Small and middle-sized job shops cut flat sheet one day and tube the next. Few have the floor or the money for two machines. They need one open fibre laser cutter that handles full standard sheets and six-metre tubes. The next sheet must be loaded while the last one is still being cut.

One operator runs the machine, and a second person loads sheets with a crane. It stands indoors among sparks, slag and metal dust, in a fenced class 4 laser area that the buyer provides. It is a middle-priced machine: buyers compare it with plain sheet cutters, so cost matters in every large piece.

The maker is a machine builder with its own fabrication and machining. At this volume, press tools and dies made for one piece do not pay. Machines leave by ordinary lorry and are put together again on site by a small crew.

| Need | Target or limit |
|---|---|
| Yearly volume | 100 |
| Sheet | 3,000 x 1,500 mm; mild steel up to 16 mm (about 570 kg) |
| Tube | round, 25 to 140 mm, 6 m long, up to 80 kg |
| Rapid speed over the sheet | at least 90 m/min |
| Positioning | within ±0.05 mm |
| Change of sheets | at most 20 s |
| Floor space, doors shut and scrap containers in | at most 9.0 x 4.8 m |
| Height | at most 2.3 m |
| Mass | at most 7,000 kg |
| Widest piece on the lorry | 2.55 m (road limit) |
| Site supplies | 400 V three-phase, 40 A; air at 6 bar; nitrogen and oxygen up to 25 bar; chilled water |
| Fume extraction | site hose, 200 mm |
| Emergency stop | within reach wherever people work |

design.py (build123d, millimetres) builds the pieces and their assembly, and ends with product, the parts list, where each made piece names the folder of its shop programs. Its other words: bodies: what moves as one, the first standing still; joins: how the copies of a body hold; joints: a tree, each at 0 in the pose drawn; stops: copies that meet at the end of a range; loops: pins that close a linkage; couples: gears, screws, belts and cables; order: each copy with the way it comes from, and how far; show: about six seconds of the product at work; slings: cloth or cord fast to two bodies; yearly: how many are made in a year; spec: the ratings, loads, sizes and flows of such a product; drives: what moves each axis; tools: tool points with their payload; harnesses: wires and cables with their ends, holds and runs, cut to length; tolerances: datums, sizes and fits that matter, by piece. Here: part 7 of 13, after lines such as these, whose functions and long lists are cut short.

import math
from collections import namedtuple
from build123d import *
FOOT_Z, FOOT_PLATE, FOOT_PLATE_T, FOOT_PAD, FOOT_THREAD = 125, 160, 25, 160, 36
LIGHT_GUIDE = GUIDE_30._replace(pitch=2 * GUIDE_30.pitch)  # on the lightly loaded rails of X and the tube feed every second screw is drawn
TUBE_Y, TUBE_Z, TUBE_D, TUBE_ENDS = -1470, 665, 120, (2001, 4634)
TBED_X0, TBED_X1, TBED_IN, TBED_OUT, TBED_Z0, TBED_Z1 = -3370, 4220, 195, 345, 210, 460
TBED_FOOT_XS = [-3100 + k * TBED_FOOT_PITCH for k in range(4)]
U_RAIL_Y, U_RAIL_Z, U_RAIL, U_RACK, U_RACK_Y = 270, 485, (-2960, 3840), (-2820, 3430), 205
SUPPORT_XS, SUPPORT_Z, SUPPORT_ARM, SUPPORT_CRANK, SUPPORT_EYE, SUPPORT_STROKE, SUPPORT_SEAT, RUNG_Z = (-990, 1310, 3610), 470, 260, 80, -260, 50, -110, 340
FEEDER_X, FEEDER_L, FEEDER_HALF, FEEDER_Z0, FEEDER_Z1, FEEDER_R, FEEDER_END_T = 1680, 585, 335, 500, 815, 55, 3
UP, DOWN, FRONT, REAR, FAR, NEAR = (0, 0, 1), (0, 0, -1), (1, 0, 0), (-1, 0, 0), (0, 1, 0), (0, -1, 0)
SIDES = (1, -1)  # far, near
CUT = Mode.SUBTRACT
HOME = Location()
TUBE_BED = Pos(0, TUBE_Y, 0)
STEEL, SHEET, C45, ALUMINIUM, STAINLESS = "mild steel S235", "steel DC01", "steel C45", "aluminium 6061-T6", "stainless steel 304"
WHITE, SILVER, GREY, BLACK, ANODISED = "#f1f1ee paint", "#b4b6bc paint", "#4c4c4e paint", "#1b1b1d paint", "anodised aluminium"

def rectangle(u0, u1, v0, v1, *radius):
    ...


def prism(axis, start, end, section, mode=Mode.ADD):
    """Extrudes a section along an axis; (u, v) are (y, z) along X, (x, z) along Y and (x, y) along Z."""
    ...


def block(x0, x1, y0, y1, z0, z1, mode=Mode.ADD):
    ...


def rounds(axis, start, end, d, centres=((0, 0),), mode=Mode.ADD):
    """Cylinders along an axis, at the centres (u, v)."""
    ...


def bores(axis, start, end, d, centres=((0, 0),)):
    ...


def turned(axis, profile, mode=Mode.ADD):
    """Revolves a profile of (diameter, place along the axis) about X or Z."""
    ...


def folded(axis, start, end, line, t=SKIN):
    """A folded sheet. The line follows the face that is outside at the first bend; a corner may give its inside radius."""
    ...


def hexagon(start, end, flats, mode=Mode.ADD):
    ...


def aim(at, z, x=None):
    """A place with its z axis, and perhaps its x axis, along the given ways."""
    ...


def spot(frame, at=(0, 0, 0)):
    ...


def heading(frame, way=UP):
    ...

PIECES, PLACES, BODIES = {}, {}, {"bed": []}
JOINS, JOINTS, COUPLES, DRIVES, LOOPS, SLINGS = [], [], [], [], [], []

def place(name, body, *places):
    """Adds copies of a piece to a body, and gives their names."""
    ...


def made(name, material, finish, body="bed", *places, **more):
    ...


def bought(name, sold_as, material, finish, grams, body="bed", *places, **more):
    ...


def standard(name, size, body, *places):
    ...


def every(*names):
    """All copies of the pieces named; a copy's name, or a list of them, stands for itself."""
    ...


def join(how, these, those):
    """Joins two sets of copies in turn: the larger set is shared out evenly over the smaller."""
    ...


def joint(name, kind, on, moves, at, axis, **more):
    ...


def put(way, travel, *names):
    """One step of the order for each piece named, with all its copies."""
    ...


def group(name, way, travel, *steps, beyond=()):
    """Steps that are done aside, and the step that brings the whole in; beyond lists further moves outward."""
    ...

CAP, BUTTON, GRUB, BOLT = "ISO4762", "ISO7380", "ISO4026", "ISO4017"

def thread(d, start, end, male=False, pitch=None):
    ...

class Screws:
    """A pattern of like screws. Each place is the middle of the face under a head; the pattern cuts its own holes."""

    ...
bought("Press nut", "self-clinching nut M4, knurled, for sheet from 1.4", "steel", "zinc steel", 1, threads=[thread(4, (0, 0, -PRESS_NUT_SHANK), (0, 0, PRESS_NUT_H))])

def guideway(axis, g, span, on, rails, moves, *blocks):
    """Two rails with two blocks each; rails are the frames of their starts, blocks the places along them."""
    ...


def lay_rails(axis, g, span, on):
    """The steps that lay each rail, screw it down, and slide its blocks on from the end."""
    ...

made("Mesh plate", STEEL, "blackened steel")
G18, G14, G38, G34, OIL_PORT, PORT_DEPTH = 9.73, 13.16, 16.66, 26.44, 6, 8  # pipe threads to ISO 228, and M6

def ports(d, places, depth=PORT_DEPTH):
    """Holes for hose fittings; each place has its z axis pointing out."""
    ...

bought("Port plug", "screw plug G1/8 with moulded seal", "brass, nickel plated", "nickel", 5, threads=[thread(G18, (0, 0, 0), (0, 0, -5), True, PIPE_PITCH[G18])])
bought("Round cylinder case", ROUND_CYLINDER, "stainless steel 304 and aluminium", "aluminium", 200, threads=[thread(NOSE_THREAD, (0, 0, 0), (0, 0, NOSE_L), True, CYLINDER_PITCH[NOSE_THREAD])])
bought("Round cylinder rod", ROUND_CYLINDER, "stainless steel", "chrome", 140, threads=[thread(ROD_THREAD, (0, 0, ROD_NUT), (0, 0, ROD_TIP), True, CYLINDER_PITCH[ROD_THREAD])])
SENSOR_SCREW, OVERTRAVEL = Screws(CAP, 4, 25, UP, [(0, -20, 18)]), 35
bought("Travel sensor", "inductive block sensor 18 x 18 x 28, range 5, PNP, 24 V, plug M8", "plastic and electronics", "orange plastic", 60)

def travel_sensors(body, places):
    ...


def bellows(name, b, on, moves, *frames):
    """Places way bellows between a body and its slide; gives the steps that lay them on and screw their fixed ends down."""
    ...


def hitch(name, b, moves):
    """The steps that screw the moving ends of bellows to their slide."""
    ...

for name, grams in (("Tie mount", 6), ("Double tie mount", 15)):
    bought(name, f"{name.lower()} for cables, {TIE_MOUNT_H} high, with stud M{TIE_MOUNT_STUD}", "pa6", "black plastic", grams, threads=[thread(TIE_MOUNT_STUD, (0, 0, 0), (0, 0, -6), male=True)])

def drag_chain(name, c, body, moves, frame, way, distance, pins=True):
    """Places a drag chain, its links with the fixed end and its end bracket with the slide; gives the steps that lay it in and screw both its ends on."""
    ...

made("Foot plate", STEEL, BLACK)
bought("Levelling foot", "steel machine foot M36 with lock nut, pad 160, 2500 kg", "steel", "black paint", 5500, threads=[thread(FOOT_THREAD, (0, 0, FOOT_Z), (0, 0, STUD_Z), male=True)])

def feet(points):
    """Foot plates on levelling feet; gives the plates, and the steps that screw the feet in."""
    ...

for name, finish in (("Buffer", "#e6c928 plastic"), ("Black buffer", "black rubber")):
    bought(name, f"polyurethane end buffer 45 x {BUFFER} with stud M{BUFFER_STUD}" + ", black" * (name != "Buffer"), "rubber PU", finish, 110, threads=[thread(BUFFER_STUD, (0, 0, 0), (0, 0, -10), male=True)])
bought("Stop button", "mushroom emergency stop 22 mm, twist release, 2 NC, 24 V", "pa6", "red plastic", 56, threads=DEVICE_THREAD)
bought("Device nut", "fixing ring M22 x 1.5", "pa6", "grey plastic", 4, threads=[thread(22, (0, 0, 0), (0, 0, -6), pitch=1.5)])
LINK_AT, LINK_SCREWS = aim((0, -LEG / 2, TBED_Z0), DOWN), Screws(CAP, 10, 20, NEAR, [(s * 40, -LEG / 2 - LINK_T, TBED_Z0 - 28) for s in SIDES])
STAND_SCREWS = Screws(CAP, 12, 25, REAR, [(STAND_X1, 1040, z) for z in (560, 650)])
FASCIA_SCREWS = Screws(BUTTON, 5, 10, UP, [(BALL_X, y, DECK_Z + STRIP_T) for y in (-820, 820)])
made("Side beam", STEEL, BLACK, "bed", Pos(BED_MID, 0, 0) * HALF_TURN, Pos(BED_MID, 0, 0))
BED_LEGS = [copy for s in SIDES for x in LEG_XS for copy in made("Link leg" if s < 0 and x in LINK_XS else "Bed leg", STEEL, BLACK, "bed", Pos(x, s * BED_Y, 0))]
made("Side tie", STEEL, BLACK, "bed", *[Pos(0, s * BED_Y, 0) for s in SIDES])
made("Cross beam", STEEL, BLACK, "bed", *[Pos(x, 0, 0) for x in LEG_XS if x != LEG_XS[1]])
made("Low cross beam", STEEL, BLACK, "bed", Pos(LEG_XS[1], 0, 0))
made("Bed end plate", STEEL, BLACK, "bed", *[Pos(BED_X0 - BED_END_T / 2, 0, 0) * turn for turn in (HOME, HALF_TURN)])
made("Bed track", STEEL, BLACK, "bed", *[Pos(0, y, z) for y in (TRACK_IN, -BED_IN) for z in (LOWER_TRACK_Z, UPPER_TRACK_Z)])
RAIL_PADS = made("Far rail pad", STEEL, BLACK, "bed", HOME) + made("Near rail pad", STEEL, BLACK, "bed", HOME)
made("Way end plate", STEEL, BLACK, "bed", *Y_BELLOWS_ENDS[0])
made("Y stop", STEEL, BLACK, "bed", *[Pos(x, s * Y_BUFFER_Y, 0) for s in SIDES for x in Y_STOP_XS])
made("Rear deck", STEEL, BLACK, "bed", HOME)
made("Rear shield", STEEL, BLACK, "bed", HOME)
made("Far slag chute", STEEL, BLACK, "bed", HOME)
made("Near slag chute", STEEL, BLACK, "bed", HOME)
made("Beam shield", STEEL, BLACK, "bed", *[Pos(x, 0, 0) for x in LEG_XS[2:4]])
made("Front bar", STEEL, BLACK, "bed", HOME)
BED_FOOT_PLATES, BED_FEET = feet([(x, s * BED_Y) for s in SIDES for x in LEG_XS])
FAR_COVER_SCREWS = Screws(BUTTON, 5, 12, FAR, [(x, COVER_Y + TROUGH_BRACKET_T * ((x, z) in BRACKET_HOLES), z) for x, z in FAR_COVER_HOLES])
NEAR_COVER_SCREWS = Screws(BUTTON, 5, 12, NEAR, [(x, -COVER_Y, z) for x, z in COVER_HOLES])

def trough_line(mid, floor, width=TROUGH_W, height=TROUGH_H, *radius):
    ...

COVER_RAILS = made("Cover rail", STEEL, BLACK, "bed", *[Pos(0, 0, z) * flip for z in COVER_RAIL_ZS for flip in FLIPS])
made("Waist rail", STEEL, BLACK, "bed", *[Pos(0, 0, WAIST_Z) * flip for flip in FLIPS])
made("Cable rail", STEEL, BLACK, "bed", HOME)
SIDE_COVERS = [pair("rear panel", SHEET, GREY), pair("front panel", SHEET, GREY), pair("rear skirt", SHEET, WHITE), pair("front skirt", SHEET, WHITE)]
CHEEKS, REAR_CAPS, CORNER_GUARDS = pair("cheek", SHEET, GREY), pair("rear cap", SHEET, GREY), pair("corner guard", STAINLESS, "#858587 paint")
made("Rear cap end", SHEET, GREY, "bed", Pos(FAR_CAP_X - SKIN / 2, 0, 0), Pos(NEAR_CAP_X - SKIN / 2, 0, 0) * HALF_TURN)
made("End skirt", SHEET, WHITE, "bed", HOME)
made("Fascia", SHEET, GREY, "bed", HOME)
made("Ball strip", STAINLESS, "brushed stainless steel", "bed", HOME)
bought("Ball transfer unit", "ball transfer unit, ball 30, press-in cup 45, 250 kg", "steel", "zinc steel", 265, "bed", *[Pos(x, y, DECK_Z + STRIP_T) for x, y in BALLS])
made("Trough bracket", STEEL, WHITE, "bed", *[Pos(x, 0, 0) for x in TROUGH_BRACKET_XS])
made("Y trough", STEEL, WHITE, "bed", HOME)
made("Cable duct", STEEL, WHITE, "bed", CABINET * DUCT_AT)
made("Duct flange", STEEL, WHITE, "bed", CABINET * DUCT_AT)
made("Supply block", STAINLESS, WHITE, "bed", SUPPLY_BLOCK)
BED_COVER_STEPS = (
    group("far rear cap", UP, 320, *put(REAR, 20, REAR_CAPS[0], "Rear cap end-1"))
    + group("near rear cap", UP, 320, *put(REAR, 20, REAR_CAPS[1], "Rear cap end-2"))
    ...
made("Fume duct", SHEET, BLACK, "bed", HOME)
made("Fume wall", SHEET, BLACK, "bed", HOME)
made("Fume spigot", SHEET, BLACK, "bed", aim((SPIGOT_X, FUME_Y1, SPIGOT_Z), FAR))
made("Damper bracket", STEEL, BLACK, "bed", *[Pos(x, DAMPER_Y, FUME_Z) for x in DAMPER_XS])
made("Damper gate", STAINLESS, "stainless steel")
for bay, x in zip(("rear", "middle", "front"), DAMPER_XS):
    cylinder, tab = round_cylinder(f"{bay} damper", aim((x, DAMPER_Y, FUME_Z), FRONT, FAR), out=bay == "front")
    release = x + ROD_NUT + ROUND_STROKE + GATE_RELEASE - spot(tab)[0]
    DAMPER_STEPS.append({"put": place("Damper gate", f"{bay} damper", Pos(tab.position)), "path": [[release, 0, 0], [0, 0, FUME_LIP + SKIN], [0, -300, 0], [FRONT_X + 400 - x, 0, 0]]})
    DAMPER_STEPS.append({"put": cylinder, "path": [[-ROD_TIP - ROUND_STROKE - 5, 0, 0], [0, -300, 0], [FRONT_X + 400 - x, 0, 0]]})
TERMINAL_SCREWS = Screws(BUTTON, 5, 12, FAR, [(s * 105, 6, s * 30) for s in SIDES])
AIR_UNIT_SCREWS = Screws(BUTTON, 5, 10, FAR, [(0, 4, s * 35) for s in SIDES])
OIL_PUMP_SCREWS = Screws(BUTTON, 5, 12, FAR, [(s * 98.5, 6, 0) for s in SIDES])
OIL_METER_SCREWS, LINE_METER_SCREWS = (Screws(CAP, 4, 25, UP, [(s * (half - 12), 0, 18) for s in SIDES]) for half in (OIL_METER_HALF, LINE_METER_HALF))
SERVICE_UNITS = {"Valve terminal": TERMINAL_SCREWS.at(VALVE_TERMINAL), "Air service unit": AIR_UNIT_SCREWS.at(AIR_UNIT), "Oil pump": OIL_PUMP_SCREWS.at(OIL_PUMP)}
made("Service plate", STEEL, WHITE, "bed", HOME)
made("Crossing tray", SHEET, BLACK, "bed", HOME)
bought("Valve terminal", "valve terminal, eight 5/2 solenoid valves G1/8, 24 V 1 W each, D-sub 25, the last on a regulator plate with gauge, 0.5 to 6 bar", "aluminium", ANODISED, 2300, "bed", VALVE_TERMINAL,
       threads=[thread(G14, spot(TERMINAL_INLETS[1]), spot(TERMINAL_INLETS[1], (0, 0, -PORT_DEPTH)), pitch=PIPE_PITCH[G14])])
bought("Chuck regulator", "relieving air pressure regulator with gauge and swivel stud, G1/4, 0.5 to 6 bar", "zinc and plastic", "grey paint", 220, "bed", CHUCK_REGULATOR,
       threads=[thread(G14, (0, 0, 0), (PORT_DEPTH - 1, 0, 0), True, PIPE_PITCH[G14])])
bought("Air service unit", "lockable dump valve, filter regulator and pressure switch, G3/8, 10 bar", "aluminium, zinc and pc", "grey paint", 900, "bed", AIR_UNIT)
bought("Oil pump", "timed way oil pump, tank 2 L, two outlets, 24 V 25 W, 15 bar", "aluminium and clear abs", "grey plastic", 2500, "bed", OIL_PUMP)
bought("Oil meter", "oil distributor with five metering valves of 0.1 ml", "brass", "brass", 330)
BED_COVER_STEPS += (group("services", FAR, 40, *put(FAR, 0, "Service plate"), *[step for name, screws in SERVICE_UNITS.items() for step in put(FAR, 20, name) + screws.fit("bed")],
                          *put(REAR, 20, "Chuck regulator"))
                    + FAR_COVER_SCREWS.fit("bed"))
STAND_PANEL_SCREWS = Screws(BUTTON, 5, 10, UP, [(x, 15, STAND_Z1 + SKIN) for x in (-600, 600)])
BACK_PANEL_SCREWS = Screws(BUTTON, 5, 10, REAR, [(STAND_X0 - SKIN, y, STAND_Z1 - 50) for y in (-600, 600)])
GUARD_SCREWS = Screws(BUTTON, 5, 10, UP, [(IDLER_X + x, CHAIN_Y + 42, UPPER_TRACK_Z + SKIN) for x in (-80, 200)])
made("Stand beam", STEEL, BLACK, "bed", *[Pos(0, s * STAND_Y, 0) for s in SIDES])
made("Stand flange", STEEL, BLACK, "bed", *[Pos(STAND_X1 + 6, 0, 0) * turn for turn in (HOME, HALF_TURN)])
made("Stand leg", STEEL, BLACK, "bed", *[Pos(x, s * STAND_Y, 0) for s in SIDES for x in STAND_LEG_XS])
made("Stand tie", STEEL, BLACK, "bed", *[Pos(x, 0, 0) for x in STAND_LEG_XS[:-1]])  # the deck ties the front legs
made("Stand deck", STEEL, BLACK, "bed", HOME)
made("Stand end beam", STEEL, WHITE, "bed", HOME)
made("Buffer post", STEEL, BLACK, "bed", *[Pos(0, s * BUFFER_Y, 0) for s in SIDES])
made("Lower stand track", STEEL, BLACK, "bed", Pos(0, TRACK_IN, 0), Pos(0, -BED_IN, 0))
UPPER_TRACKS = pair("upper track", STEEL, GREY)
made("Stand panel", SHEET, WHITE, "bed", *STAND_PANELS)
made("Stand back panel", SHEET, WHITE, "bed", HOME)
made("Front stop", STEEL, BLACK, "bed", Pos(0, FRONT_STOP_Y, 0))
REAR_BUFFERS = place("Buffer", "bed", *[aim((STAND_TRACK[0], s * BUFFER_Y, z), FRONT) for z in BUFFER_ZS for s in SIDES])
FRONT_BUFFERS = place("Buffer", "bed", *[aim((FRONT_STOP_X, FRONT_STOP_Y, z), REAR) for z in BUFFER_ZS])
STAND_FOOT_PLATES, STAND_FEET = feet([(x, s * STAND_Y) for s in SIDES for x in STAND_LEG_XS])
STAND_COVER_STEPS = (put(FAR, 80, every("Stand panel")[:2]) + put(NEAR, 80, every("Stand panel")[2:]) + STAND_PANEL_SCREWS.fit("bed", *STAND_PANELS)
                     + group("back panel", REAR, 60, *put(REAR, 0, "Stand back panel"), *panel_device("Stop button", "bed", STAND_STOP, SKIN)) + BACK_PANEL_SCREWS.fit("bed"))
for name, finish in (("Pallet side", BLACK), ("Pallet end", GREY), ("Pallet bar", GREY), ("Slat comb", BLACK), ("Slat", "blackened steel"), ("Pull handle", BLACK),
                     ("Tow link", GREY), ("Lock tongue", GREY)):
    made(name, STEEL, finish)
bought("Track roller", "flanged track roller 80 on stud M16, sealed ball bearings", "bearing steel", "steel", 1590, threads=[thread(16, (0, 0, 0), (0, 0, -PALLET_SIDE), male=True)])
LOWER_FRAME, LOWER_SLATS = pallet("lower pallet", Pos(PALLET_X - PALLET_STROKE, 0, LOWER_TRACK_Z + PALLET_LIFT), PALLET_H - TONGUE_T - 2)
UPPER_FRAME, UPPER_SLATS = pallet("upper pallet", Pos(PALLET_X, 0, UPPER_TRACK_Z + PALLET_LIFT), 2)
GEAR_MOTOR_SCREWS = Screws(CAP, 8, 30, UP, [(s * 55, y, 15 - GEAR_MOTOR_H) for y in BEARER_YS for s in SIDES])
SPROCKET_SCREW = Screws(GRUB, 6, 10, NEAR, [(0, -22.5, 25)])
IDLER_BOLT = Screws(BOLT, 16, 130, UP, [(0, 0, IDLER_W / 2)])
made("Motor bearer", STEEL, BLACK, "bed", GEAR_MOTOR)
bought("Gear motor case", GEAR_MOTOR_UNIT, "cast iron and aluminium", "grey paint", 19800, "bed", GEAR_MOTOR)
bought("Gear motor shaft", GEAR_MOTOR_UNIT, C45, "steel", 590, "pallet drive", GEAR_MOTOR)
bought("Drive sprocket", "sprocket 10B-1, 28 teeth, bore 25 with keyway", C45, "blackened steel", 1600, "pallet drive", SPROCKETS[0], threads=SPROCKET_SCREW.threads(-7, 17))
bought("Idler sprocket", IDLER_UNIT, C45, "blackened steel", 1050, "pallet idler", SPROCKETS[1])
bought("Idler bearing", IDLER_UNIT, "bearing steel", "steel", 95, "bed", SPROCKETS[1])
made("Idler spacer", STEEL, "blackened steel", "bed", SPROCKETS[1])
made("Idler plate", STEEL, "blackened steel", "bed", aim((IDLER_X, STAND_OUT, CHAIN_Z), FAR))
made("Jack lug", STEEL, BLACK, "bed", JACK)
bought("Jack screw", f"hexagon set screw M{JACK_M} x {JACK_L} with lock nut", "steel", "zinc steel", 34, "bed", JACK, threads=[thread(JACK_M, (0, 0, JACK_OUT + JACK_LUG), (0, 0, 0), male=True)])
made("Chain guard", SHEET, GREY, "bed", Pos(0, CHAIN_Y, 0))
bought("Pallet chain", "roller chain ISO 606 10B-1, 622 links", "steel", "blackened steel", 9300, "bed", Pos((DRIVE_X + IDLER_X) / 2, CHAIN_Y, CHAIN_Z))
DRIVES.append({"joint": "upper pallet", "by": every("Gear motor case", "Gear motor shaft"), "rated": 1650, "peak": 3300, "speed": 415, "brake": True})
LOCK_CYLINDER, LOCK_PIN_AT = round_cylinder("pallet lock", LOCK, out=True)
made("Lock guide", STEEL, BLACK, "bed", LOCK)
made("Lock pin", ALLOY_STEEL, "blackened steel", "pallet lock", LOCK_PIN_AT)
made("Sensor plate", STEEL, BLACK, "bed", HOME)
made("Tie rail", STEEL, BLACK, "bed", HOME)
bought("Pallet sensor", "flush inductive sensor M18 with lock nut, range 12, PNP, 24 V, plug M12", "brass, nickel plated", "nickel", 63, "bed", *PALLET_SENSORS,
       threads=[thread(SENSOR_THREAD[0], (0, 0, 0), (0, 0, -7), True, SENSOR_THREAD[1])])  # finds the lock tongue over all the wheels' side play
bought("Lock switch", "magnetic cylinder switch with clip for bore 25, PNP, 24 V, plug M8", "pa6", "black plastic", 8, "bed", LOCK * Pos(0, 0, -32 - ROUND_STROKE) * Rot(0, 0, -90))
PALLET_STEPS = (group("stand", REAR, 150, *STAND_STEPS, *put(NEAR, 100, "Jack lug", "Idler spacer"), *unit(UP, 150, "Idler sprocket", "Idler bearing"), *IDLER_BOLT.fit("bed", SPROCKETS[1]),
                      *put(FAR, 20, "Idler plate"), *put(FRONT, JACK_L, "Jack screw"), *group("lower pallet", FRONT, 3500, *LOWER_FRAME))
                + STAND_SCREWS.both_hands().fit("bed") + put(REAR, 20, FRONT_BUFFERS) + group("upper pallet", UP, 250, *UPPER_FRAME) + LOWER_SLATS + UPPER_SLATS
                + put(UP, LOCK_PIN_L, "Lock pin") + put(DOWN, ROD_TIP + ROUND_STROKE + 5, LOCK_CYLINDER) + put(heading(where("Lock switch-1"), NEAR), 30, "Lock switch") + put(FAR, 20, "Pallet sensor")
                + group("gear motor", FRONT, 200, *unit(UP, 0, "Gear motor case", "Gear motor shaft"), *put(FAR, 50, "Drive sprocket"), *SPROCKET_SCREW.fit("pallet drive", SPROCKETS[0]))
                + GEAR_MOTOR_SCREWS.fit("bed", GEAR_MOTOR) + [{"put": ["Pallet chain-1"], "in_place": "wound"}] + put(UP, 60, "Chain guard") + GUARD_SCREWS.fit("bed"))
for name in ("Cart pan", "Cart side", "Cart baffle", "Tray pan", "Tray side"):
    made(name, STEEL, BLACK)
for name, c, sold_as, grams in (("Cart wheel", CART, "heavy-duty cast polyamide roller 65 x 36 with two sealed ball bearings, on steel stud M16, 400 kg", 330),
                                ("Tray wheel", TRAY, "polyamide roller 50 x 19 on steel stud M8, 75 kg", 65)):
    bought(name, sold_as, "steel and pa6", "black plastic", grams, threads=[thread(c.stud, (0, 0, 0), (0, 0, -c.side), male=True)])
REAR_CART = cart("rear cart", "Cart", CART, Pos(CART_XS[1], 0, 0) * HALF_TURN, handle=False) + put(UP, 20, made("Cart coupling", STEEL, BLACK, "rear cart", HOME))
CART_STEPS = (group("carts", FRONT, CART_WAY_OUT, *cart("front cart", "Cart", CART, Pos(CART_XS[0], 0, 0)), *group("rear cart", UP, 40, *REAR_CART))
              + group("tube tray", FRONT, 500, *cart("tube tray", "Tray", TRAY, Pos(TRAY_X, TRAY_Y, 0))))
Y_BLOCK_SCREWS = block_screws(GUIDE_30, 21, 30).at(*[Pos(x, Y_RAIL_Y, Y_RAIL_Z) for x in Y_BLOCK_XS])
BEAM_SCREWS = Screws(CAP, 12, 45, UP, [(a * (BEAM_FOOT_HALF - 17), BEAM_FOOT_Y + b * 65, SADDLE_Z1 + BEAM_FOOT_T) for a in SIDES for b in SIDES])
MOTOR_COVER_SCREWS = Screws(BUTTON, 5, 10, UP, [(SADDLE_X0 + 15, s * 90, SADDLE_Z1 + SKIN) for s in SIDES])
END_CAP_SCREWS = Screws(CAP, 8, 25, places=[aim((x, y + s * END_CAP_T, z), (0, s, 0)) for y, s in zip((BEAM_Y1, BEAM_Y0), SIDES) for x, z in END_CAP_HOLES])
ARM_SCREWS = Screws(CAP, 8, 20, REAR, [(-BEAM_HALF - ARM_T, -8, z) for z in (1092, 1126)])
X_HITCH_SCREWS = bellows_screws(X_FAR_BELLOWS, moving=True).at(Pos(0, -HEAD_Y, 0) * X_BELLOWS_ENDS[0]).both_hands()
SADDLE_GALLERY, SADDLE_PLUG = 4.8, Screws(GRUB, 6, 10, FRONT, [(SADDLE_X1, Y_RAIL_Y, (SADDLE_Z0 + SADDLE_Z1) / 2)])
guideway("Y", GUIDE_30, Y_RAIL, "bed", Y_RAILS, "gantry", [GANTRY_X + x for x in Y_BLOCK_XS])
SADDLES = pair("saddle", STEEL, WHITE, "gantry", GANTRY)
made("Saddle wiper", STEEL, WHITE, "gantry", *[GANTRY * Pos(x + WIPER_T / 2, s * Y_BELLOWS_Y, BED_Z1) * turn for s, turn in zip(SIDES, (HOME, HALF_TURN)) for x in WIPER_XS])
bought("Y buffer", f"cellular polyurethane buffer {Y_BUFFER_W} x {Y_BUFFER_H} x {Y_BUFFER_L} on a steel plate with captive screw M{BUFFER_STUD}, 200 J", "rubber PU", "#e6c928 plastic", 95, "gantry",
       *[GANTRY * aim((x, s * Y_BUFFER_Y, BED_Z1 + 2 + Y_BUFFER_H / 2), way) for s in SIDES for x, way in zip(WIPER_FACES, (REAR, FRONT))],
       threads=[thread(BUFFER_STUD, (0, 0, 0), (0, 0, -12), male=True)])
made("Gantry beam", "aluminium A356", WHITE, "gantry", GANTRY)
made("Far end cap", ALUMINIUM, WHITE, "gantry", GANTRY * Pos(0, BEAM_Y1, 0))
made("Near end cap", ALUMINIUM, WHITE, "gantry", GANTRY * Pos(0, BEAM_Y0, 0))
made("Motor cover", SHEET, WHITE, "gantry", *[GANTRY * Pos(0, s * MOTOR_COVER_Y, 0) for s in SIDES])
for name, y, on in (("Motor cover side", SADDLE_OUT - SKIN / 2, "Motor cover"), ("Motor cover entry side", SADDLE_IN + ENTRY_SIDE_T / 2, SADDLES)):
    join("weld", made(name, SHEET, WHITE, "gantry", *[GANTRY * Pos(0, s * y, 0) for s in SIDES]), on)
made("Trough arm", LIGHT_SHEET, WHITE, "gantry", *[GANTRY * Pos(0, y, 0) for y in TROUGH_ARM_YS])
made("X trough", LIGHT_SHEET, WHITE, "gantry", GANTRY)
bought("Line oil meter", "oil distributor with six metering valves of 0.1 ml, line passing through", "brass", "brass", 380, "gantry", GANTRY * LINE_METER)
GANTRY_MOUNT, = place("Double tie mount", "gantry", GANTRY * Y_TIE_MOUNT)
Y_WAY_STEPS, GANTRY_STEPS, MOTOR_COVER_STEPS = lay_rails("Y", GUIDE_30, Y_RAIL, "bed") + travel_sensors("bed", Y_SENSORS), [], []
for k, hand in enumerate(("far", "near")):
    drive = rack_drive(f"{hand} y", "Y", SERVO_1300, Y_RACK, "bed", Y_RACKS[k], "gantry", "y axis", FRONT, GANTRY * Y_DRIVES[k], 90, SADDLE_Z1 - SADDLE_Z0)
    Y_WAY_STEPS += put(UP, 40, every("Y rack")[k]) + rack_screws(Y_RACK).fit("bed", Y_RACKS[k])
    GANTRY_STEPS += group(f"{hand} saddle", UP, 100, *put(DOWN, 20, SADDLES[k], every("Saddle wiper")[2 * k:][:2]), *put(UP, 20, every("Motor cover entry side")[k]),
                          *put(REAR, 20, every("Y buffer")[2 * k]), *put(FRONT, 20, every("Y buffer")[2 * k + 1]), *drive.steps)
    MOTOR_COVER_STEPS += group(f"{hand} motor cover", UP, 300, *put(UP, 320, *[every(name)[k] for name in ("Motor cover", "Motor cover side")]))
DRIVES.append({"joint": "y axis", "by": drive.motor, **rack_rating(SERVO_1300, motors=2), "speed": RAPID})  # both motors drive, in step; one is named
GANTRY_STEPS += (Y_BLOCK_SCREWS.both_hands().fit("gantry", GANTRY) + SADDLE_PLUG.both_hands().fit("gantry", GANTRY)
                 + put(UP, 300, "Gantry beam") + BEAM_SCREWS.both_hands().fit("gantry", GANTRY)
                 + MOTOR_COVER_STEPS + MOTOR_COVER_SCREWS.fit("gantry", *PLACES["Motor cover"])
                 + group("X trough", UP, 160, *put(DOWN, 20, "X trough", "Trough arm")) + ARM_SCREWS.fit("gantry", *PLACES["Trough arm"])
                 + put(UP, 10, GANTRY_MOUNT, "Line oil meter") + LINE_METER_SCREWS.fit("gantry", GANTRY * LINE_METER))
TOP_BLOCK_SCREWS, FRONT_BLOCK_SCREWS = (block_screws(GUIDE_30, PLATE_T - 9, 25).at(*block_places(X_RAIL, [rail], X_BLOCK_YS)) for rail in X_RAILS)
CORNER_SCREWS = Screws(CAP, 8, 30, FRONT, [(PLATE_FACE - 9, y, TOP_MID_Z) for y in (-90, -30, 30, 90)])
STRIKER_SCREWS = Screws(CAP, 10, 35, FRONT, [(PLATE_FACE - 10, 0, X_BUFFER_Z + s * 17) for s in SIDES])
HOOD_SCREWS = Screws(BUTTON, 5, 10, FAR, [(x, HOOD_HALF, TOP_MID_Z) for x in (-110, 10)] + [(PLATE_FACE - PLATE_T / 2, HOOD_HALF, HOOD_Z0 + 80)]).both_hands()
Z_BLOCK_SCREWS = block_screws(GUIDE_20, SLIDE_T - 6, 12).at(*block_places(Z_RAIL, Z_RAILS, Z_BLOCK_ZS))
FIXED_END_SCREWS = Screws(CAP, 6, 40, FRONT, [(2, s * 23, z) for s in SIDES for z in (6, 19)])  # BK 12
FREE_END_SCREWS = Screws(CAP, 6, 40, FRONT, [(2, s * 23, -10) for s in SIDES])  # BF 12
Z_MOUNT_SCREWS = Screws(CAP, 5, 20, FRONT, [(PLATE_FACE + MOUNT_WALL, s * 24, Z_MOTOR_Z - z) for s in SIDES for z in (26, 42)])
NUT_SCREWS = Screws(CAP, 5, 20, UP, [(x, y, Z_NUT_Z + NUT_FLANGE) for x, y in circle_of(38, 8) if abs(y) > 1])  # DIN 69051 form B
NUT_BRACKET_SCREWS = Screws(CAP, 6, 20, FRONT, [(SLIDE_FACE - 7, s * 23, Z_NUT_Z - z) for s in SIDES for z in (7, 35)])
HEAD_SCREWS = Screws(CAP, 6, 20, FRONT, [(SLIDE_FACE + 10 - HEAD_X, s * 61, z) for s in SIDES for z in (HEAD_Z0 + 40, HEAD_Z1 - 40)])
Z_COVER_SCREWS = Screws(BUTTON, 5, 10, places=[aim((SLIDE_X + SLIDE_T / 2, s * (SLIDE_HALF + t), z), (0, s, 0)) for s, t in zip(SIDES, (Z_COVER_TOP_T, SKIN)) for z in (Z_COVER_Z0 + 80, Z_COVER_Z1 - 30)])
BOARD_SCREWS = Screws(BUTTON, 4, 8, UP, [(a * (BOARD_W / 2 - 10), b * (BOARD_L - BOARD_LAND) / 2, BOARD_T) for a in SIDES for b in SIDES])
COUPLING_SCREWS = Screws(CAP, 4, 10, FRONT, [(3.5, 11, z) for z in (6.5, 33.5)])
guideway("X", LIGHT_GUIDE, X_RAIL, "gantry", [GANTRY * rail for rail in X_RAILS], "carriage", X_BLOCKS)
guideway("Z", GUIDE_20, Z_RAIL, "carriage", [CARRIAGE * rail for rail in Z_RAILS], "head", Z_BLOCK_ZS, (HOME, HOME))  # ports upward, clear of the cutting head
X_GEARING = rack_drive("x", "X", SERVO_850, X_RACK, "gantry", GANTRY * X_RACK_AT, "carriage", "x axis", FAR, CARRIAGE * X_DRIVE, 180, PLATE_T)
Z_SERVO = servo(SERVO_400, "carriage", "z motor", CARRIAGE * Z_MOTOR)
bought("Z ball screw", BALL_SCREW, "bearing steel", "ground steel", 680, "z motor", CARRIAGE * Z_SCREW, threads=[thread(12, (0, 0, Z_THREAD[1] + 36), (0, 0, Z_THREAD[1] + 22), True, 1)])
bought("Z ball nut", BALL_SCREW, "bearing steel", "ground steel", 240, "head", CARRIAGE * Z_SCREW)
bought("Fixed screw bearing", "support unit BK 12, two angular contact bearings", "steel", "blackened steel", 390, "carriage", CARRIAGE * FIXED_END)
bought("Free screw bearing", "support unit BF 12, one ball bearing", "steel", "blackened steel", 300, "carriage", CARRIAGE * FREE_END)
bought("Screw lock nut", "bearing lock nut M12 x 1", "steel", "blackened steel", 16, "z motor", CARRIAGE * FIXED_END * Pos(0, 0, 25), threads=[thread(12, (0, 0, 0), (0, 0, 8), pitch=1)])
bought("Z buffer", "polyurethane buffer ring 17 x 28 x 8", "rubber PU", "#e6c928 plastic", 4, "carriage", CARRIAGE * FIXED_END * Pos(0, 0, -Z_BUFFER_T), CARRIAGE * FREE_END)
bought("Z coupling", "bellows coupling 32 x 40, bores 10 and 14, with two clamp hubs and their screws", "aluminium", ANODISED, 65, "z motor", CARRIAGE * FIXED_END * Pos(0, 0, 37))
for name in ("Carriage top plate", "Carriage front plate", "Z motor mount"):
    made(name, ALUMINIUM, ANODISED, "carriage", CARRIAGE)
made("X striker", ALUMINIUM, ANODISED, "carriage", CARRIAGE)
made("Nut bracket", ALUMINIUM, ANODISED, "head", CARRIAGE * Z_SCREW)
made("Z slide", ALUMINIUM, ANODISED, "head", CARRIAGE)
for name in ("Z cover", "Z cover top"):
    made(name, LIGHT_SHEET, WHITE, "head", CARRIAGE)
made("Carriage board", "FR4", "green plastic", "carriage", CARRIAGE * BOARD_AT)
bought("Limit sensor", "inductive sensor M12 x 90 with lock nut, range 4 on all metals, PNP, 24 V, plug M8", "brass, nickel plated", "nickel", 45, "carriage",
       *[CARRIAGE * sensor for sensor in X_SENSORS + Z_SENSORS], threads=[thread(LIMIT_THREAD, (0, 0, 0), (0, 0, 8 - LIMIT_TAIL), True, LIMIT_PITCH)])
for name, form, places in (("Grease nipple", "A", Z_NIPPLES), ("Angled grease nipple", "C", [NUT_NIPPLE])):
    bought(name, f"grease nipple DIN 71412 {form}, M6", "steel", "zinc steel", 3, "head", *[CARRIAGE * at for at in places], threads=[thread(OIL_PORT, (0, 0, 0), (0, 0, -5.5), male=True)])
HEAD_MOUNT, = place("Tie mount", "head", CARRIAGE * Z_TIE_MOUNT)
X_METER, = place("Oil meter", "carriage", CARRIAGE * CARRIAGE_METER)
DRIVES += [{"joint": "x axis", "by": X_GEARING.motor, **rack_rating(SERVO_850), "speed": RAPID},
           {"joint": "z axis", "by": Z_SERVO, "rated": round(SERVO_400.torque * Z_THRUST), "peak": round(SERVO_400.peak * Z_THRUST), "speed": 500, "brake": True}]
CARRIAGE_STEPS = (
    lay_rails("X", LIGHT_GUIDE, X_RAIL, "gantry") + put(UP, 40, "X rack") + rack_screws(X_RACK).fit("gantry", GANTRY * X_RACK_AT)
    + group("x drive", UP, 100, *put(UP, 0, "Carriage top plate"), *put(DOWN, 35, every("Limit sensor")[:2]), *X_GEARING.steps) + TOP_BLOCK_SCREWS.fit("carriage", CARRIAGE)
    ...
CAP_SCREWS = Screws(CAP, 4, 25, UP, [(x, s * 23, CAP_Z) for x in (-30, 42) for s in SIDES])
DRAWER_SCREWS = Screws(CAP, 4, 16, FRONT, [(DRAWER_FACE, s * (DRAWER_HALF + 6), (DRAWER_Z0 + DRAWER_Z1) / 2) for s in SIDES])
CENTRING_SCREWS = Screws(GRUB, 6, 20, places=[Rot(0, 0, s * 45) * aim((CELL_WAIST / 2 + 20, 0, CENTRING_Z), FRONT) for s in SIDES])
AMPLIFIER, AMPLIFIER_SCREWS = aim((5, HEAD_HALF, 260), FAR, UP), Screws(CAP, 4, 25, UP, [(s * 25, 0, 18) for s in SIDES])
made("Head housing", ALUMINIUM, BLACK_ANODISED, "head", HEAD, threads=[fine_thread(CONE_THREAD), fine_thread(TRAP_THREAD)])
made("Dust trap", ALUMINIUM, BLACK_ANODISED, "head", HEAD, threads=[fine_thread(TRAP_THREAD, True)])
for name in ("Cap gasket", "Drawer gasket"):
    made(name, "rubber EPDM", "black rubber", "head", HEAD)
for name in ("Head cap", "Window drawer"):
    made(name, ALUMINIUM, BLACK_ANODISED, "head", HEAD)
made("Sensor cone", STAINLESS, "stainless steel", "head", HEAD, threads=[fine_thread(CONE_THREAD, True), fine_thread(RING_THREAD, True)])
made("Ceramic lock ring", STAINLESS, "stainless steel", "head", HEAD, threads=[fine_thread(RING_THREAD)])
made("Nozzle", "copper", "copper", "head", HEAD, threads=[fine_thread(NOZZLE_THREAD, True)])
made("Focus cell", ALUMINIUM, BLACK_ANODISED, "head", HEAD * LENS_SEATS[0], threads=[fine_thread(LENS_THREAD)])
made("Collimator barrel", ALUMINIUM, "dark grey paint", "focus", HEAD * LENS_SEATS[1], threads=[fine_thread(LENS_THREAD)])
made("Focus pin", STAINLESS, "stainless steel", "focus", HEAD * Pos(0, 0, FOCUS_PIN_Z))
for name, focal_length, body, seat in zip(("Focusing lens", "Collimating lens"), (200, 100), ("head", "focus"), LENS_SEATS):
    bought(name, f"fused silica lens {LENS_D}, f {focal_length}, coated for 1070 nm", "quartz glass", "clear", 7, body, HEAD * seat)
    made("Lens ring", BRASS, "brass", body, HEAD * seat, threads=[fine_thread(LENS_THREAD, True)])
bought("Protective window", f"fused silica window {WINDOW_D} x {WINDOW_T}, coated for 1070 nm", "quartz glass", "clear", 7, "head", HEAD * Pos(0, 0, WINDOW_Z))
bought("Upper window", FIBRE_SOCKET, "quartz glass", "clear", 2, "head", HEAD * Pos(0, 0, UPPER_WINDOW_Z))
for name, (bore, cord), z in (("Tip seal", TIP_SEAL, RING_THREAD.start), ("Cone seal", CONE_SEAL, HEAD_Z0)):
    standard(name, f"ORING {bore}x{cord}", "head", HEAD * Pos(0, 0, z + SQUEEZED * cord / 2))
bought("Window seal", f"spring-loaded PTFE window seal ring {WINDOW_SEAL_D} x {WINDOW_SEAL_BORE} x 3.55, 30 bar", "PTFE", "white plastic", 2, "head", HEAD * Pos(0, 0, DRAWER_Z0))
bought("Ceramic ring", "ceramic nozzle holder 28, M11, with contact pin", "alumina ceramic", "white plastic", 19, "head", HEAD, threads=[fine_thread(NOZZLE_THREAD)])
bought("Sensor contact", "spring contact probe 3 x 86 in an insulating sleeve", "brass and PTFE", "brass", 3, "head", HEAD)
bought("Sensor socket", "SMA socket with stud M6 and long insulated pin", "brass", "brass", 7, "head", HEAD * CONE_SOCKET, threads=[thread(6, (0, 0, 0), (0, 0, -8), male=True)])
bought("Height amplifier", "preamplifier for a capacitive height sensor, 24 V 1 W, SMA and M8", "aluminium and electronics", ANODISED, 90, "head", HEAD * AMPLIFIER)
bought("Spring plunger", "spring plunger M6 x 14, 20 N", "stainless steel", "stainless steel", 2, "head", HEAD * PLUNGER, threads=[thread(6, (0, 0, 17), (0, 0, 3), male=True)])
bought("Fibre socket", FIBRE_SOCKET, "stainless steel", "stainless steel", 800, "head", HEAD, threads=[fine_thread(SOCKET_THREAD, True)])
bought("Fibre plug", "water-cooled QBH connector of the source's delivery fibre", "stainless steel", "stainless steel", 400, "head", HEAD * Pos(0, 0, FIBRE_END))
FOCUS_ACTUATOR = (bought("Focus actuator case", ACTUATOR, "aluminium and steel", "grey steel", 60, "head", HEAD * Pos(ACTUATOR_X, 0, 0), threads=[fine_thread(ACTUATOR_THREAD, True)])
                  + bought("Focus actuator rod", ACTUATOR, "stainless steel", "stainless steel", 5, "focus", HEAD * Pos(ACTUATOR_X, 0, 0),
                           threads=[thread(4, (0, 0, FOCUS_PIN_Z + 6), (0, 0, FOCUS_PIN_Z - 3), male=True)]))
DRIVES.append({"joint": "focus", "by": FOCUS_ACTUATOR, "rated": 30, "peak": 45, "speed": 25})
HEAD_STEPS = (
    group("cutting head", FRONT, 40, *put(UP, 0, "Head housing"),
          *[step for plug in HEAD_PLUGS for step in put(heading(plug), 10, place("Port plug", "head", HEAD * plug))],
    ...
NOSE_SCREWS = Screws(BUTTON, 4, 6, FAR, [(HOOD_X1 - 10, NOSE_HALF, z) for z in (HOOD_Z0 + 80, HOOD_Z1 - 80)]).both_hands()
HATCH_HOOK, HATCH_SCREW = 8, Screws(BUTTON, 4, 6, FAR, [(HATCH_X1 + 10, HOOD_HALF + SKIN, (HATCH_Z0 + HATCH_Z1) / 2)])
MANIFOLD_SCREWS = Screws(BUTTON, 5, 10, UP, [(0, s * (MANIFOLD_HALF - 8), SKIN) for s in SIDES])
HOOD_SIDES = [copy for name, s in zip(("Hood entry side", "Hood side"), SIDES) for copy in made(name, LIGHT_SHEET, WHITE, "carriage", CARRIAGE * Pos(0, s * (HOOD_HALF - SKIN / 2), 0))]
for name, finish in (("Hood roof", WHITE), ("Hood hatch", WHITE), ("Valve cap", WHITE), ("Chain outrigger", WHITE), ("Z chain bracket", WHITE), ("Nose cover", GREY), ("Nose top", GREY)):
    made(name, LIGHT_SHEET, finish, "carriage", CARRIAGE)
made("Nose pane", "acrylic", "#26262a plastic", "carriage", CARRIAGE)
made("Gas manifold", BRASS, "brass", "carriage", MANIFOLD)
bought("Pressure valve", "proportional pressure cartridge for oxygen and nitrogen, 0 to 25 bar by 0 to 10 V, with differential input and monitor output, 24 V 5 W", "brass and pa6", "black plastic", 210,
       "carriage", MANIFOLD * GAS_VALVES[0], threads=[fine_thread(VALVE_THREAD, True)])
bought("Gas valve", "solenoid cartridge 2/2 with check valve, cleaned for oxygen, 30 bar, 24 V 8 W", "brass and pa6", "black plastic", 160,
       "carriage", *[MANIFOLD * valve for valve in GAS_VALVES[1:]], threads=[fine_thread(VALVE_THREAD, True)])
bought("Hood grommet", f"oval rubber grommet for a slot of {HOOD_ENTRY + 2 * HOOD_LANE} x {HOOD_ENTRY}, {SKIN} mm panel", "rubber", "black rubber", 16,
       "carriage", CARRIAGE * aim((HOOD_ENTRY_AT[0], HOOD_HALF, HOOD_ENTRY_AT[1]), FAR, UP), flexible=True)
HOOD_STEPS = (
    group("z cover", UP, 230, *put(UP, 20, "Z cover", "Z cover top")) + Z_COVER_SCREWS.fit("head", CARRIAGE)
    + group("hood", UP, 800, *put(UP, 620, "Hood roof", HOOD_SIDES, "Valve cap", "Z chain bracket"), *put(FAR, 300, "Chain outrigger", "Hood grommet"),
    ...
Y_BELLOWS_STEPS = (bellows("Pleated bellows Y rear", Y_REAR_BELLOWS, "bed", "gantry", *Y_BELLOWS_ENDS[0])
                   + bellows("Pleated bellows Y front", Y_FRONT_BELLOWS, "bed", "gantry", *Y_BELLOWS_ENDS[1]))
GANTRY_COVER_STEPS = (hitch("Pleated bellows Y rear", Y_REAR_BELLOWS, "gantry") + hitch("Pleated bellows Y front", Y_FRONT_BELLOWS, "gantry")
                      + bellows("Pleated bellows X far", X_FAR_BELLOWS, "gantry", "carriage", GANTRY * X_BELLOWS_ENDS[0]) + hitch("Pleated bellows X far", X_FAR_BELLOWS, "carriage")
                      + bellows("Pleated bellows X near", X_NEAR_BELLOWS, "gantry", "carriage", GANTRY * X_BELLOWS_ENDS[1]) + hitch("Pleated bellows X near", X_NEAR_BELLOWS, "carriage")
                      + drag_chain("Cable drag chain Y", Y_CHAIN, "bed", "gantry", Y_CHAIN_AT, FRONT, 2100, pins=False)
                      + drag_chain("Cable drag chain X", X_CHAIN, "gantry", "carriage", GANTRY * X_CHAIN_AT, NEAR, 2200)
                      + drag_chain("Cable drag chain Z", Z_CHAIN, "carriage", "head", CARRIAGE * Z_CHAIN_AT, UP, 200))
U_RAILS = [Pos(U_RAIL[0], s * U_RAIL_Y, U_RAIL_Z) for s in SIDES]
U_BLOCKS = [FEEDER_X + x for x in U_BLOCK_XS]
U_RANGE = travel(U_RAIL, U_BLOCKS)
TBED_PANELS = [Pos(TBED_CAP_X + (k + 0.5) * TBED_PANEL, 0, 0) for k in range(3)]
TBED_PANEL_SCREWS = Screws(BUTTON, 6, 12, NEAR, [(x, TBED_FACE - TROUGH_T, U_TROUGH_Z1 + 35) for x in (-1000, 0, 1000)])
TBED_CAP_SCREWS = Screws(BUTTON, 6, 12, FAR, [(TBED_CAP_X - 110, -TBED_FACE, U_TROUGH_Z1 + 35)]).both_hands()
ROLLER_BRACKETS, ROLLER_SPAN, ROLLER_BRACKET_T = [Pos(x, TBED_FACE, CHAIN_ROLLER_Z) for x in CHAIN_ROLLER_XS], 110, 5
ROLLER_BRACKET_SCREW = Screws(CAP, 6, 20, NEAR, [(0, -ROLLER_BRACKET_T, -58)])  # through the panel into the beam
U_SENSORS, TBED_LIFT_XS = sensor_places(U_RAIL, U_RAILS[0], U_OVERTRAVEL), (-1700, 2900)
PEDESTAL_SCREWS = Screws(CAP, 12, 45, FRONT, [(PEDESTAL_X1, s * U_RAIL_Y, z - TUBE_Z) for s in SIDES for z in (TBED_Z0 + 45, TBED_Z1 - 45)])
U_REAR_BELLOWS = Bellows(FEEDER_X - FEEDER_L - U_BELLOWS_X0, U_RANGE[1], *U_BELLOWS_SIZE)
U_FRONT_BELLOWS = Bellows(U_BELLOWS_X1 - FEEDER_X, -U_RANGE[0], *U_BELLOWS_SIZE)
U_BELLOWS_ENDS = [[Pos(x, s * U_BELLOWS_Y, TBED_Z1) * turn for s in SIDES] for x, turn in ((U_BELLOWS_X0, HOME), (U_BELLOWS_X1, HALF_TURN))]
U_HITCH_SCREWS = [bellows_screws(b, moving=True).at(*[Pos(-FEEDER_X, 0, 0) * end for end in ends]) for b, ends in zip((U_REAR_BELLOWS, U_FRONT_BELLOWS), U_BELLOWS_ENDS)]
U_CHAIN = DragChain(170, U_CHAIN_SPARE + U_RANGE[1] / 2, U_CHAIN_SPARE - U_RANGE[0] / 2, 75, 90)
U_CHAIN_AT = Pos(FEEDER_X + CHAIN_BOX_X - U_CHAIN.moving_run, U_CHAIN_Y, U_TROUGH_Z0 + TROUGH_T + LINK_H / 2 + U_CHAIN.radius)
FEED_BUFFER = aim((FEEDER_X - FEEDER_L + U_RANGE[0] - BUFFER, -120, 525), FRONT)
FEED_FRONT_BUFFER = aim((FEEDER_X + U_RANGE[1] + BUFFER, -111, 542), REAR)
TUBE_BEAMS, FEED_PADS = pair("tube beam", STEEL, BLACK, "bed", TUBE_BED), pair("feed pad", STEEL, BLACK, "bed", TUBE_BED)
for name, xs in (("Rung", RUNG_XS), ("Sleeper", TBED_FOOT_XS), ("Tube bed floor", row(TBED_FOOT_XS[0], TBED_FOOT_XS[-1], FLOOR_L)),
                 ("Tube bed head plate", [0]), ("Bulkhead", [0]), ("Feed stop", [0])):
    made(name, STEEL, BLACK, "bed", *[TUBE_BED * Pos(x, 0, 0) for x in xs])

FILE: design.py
made("Bed link", STEEL, BLACK, "bed", *[leg * LINK_AT for leg in PLACES["Link leg"]])
made("Buffer stem", STEEL, BLACK, "bed", TUBE_BED * FEED_BUFFER)
for name, frames in (("Tube bed cap", [HOME]), ("Tube bed cap end", [HOME]), ("Tube bed panel", TBED_PANELS[:1]), ("Tube bed middle panel", TBED_PANELS[1:2]),
                     ("Tube bed nose panel", TBED_PANELS[2:]), ("Feed trough", TBED_PANELS[::2]), ("Middle feed trough", TBED_PANELS[1:2])):
    made(name, SHEET, WHITE, "bed", *[TUBE_BED * frame for frame in frames])
made("Roller bracket", STEEL, WHITE, "bed", *[TUBE_BED * frame for frame in ROLLER_BRACKETS])
ROLLER_STUDS = [bracket * aim((0, -ROLLER_SPAN, 0), FAR) for bracket in PLACES["Roller bracket"]]
bought("Chain roller", "polyurethane roller 40 x 94 on steel stud M10", "steel and polyurethane", "#e6c928 plastic", 245, "bed", *ROLLER_STUDS, threads=[thread(10, (0, 0, 0), (0, 0, -14), male=True)])
standard("Roller nut", "ISO4032 M10", "bed", *[stud * aim((0, 0, -ROLLER_BRACKET_T), DOWN) for stud in ROLLER_STUDS])
TBED_FOOT_PLATES, TBED_FEET = feet([(TBED_FOOT_XS[-1], TUBE_Y + s * TBED_OUT) for s in SIDES])
made("Sole plate", STEEL, BLACK, "bed", *[TUBE_BED * Pos(x, 0, FOOT_Z) for x in TBED_FOOT_XS[:-1]])
TBED_FEET += put(DOWN, 60, place("Levelling foot", "bed", *[TUBE_BED * Pos(x, s * TBED_OUT, 0) for x in TBED_FOOT_XS[:-1] for s in SIDES]))
for beam in TUBE_BEAMS:
    join("weld", every("Rung", "Sleeper", "Tube bed head plate", "Bulkhead"), beam)
join("weld", FEED_PADS, TUBE_BEAMS)
join("weld", TBED_FOOT_PLATES, every("Sleeper")[-1])
join("weld", "Sole plate", every("Sleeper")[:-1])
join("weld", "Tube bed floor", "Sleeper")
join("weld", "Bed link", "Far tube beam")
join("weld", "Buffer stem", "Bulkhead")
join("weld", "Feed stop", TUBE_BEAMS[1])
join("weld", "Tube bed cap end", "Tube bed cap")
join("weld", "Roller bracket", every("Tube bed middle panel", "Tube bed nose panel"))
guideway("Feed", LIGHT_GUIDE, U_RAIL, "bed", [TUBE_BED * rail for rail in U_RAILS], "feeder", U_BLOCKS)
joint("tube feed", "slide", "bed", "feeder", (FEEDER_X, TUBE_Y, U_RAIL_Z), FRONT, range=U_RANGE)


def roller_panel(panel, k):
    """The steps that weld a bracket to its panel and fit the roller."""
    return put(NEAR, 20, panel, f"Roller bracket-{k}") + put(UP, 50, f"Chain roller-{k}") + put(NEAR, 20, f"Roller nut-{k}")


TUBE_BED_STEPS = (group("tube bed", NEAR, 400, *put(UP, 300, TBED_FOOT_PLATES, "Sole plate", "Sleeper", "Tube bed floor", TUBE_BEAMS, "Rung", FEED_PADS, "Tube bed head plate", "Bulkhead",
                                                    "Buffer stem", "Feed stop"), *put(DOWN, 20, "Bed link"), *TBED_FEET,
                        *[step for name, at in (("Buffer", FEED_BUFFER), ("Black buffer", FEED_FRONT_BUFFER)) for step in put(heading(at), 20, place(name, "bed", TUBE_BED * at))])
                  + LINK_SCREWS.fit("bed", *PLACES["Link leg"]) + lay_rails("Feed", LIGHT_GUIDE, U_RAIL, "bed")
                  + travel_sensors("bed", [TUBE_BED * at for at in U_SENSORS]))
FEED_BELLOWS_STEPS = [step for name, b, ends in zip(("Pleated bellows feed rear", "Pleated bellows feed front"), (U_REAR_BELLOWS, U_FRONT_BELLOWS), U_BELLOWS_ENDS)
                      for step in bellows(name, b, "bed", "feeder", *[TUBE_BED * end for end in ends]) + hitch(name, b, "feeder")]
TUBE_COVER_STEPS = (put(NEAR, 40, "Tube bed panel") + group("middle panel", NEAR, 40, *roller_panel("Tube bed middle panel", 1))
                    + group("nose panel", NEAR, 40, *roller_panel("Tube bed nose panel", 2)) + put(NEAR, 40, "Feed trough", "Middle feed trough")
                    + TBED_PANEL_SCREWS.fit("bed", *[TUBE_BED * panel for panel in TBED_PANELS]) + ROLLER_BRACKET_SCREW.fit("bed", *PLACES["Roller bracket"])
                    + group("tube bed cap", UP, 400, *put(REAR, 20, "Tube bed cap", "Tube bed cap end")) + TBED_CAP_SCREWS.fit("bed", TUBE_BED)
                    + drag_chain("Cable drag chain feed", U_CHAIN, "bed", "feeder", TUBE_BED * U_CHAIN_AT, REAR, 5100))


# ---------------------------------------------------------------- Tube supports, lowered; from the arm's pivot

SUPPORT_T, BASE_HALF, ARM_HALF, PIN, PIN_EYE, SUPPORT_SWING = 8, 84, 74, 12, 12.1, 37
BASE_PINS, ARM_PINS = [(0, 0), (SUPPORT_EYE, -SUPPORT_CRANK)], [(0, -SUPPORT_CRANK), (SUPPORT_ARM, 0)]
SUPPORT_SCREWS = Screws(CAP, 8, 20, UP, [(SUPPORT_SEAT + s * 28, s * 48, RUNG_Z - SUPPORT_Z + SUPPORT_T) for s in SIDES])
SUPPORT_BORE, SUPPORT_HALF = 63, 37.5
SUPPORT_PORTS, SUPPORT_SWITCH = [aim((x, 0, SUPPORT_HALF), UP) for x in (43, 149)], aim((56, 22, SUPPORT_HALF + 6), REAR)  # from the cylinder's eye
SUPPORT_TAB_X, SUPPORT_TAB_HALF, HEIGHT_STOP_M, HEIGHT_STOP_IN = 78, 50, 10, 30
HEIGHT_STOP = aim((SUPPORT_TAB_X, 0, 10 - SUPPORT_CRANK), REAR)


def pin_holes(half, pins):
    bores("Y", -half, 0, PIN, pins)
    bores("Y", 0, half, 10, pins)


def make_support_base():
    floor, back = RUNG_Z - SUPPORT_Z, SUPPORT_EYE - 30
    with BuildPart() as base:
        folded("X", back, 30, trough_line(0, floor, 2 * BASE_HALF, 16 - floor), SUPPORT_T)
        prism("Y", -BASE_HALF, BASE_HALF, [(back, 25), (back, 25 - SUPPORT_CRANK), (back + 60, 25 - SUPPORT_CRANK), (-30, 25)], CUT)
        prism("Y", -BASE_HALF, BASE_HALF, rectangle(-15, 60, -SUPPORT_CRANK - 15, 30 - SUPPORT_CRANK, 12), CUT)
        folded("Y", -SUPPORT_TAB_HALF, SUPPORT_TAB_HALF, [(30, floor), (SUPPORT_TAB_X + SUPPORT_T, floor), (SUPPORT_TAB_X + SUPPORT_T, 28 - SUPPORT_CRANK)], SUPPORT_T)
        ports(HEIGHT_STOP_M, [HEIGHT_STOP], SUPPORT_T)
        pin_holes(BASE_HALF, BASE_PINS)
        SUPPORT_SCREWS.clear()
    return base.part


def make_support_arm():
    with BuildPart() as arm:
        folded("X", 45, SUPPORT_ARM - 70, trough_line(0, 30, 2 * ARM_HALF, -45), SUPPORT_T)
        for y in (-ARM_HALF, ARM_HALF - SUPPORT_T):
            prism("Y", y, y + SUPPORT_T, [(-18, 18, 15), (35, 18, 5), (35, 5), (SUPPORT_ARM - 60, 5), (SUPPORT_ARM - 60, 18, 5), (SUPPORT_ARM + 18, 18, 15), (SUPPORT_ARM + 18, -18, 15),
                                          (50, -35, 20), (14, -SUPPORT_CRANK - 16, 12), (-18, -SUPPORT_CRANK - 16, 15)])
        bores("Y", -ARM_HALF, ARM_HALF, PIN_EYE)
        pin_holes(ARM_HALF, ARM_PINS)
    return arm.part


def make_support_roller():
    half, d, bore = ARM_HALF - SUPPORT_T - 0.3, 60, PIN + 0.2
    with BuildPart() as roller:
        turned("Z", [(bore, -half), (d - 4, -half), (d, 2 - half), (d, half - 2), (d - 4, half), (bore, half)])
    return roller.part


def make_height_stop():
    """The rod's eye runs against its head. Drawn right in; screwed 1 to 22 out, it sets the roller under tubes of 20 to 155."""
    with BuildPart() as stop:
        rounds("Z", -HEIGHT_STOP_IN, 10, HEIGHT_STOP_M)
        hexagon(0, 8.4, 16)  # lock nut
        hexagon(10, 16.4, 16)
    return stop.part


def make_air_cylinder_case():
    half = BASE_HALF - SUPPORT_T - 0.3
    with BuildPart() as case:
        rounds("Y", -half, half, 26)
        block(0, 27, -16, 16, -12, 12)
        prism("X", 27, 165, rectangle(-SUPPORT_HALF, SUPPORT_HALF, -SUPPORT_HALF, SUPPORT_HALF, 8))
        with Locations(SUPPORT_SWITCH):  # the feed may pass only while this switch finds the support down
            Box(12, 10, 28, align=(Align.CENTER, Align.CENTER, Align.MAX))
        bores("Y", -half, half, PIN_EYE)
        bores("X", 60, 80 + SUPPORT_STROKE, SUPPORT_BORE)
        bores("X", 60, 165, 20.1)
        ports(G14, SUPPORT_PORTS)
    return case.part


def make_air_cylinder_rod():
    half = ARM_HALF - SUPPORT_T - 0.3
    with BuildPart() as rod:
        turned("X", [(0, 60), (SUPPORT_BORE - 0.1, 60), (SUPPORT_BORE - 0.1, 80), (20, 80), (20, -SUPPORT_EYE), (0, -SUPPORT_EYE)])
        rounds("Y", -half, half, 26, [(-SUPPORT_EYE, 0)])
        bores("Y", -half, half, PIN_EYE, [(-SUPPORT_EYE, 0)])
    return rod.part


AIR_CYLINDER = f"air cylinder {SUPPORT_BORE} x {SUPPORT_STROKE}, double acting, cross eyes 12, G1/4, with piloted check valves and a magnetic switch 24 V"
made("Support base", STEEL, BLACK)
made("Support arm", STEEL, BLACK)
made("Support roller", "PA6 cast", "black plastic")
bought("Air cylinder case", AIR_CYLINDER, "aluminium", ANODISED, 1550)
bought("Air cylinder rod", AIR_CYLINDER, "steel", "chrome", 1030)
bought("Height stop", "stop screw M10 x 40 with hardened head and lock nut", "steel", "blackened steel", 46, threads=[thread(HEIGHT_STOP_M, (0, 0, 0), (0, 0, -HEIGHT_STOP_IN), male=True)])
for name, half in (("Base pin", BASE_HALF), ("Arm pin", ARM_HALF)):
    length = 2 * half - SUPPORT_T
    bought(name, f"shoulder screw {PIN} x {length}, M10", "steel", "blackened steel", length + 12, threads=[thread(10, (0, 0, -length), (0, 0, -length - SUPPORT_T), male=True)])


def tube_support(name, x):
    frame = TUBE_BED * Pos(x, 0, SUPPORT_Z)
    eye, barrel, piston = frame * Pos(SUPPORT_EYE, 0, -SUPPORT_CRANK), f"{name} cylinder", f"{name} rod"
    base, arm = place("Support base", "bed", frame), place("Support arm", name, frame)
    roller = place("Support roller", name, frame * aim((SUPPORT_ARM, 0, 0), NEAR))  # it turns freely on its pin; listed with the arm
    cylinder = place("Air cylinder case", barrel, eye) + place("Air cylinder rod", piston, eye)
    arm_pins = place("Arm pin", name, *[frame * aim((u, -ARM_HALF, v), NEAR) for u, v in ARM_PINS])
    base_pins = place("Base pin", "bed", *[frame * aim((u, -BASE_HALF, v), NEAR) for u, v in BASE_PINS])
    joint(name, "hinge", "bed", name, spot(frame), NEAR, range=[0, SUPPORT_SWING])
    joint(barrel, "hinge", "bed", barrel, spot(eye), NEAR)
    joint(piston, "slide", barrel, piston, spot(eye), FRONT, range=[0, SUPPORT_STROKE])
    LOOPS.append({"between": [piston, name], "at": spot(frame, (0, 0, -SUPPORT_CRANK)), "axis": list(NEAR)})
    DRIVES.append({"joint": name, "by": cylinder, "rated": 110, "peak": 143, "speed": 90})
    return (group(name, UP, 200, *put(UP, 0, cylinder), *put(UP, 130, arm), *put(FRONT, 70, roller), *put(NEAR, 160, arm_pins),
                  *group(f"{name} base", REAR, 45, *put(REAR, 40, base, place("Height stop", "bed", frame * HEIGHT_STOP)), beyond=[(0, 0, -170)]),
                  *put(NEAR, 180, base_pins)) + SUPPORT_SCREWS.fit("bed", frame))


SUPPORT_STEPS = [step for name, x in zip(("rear", "middle", "front"), SUPPORT_XS) for step in tube_support(f"{name} support", x)]
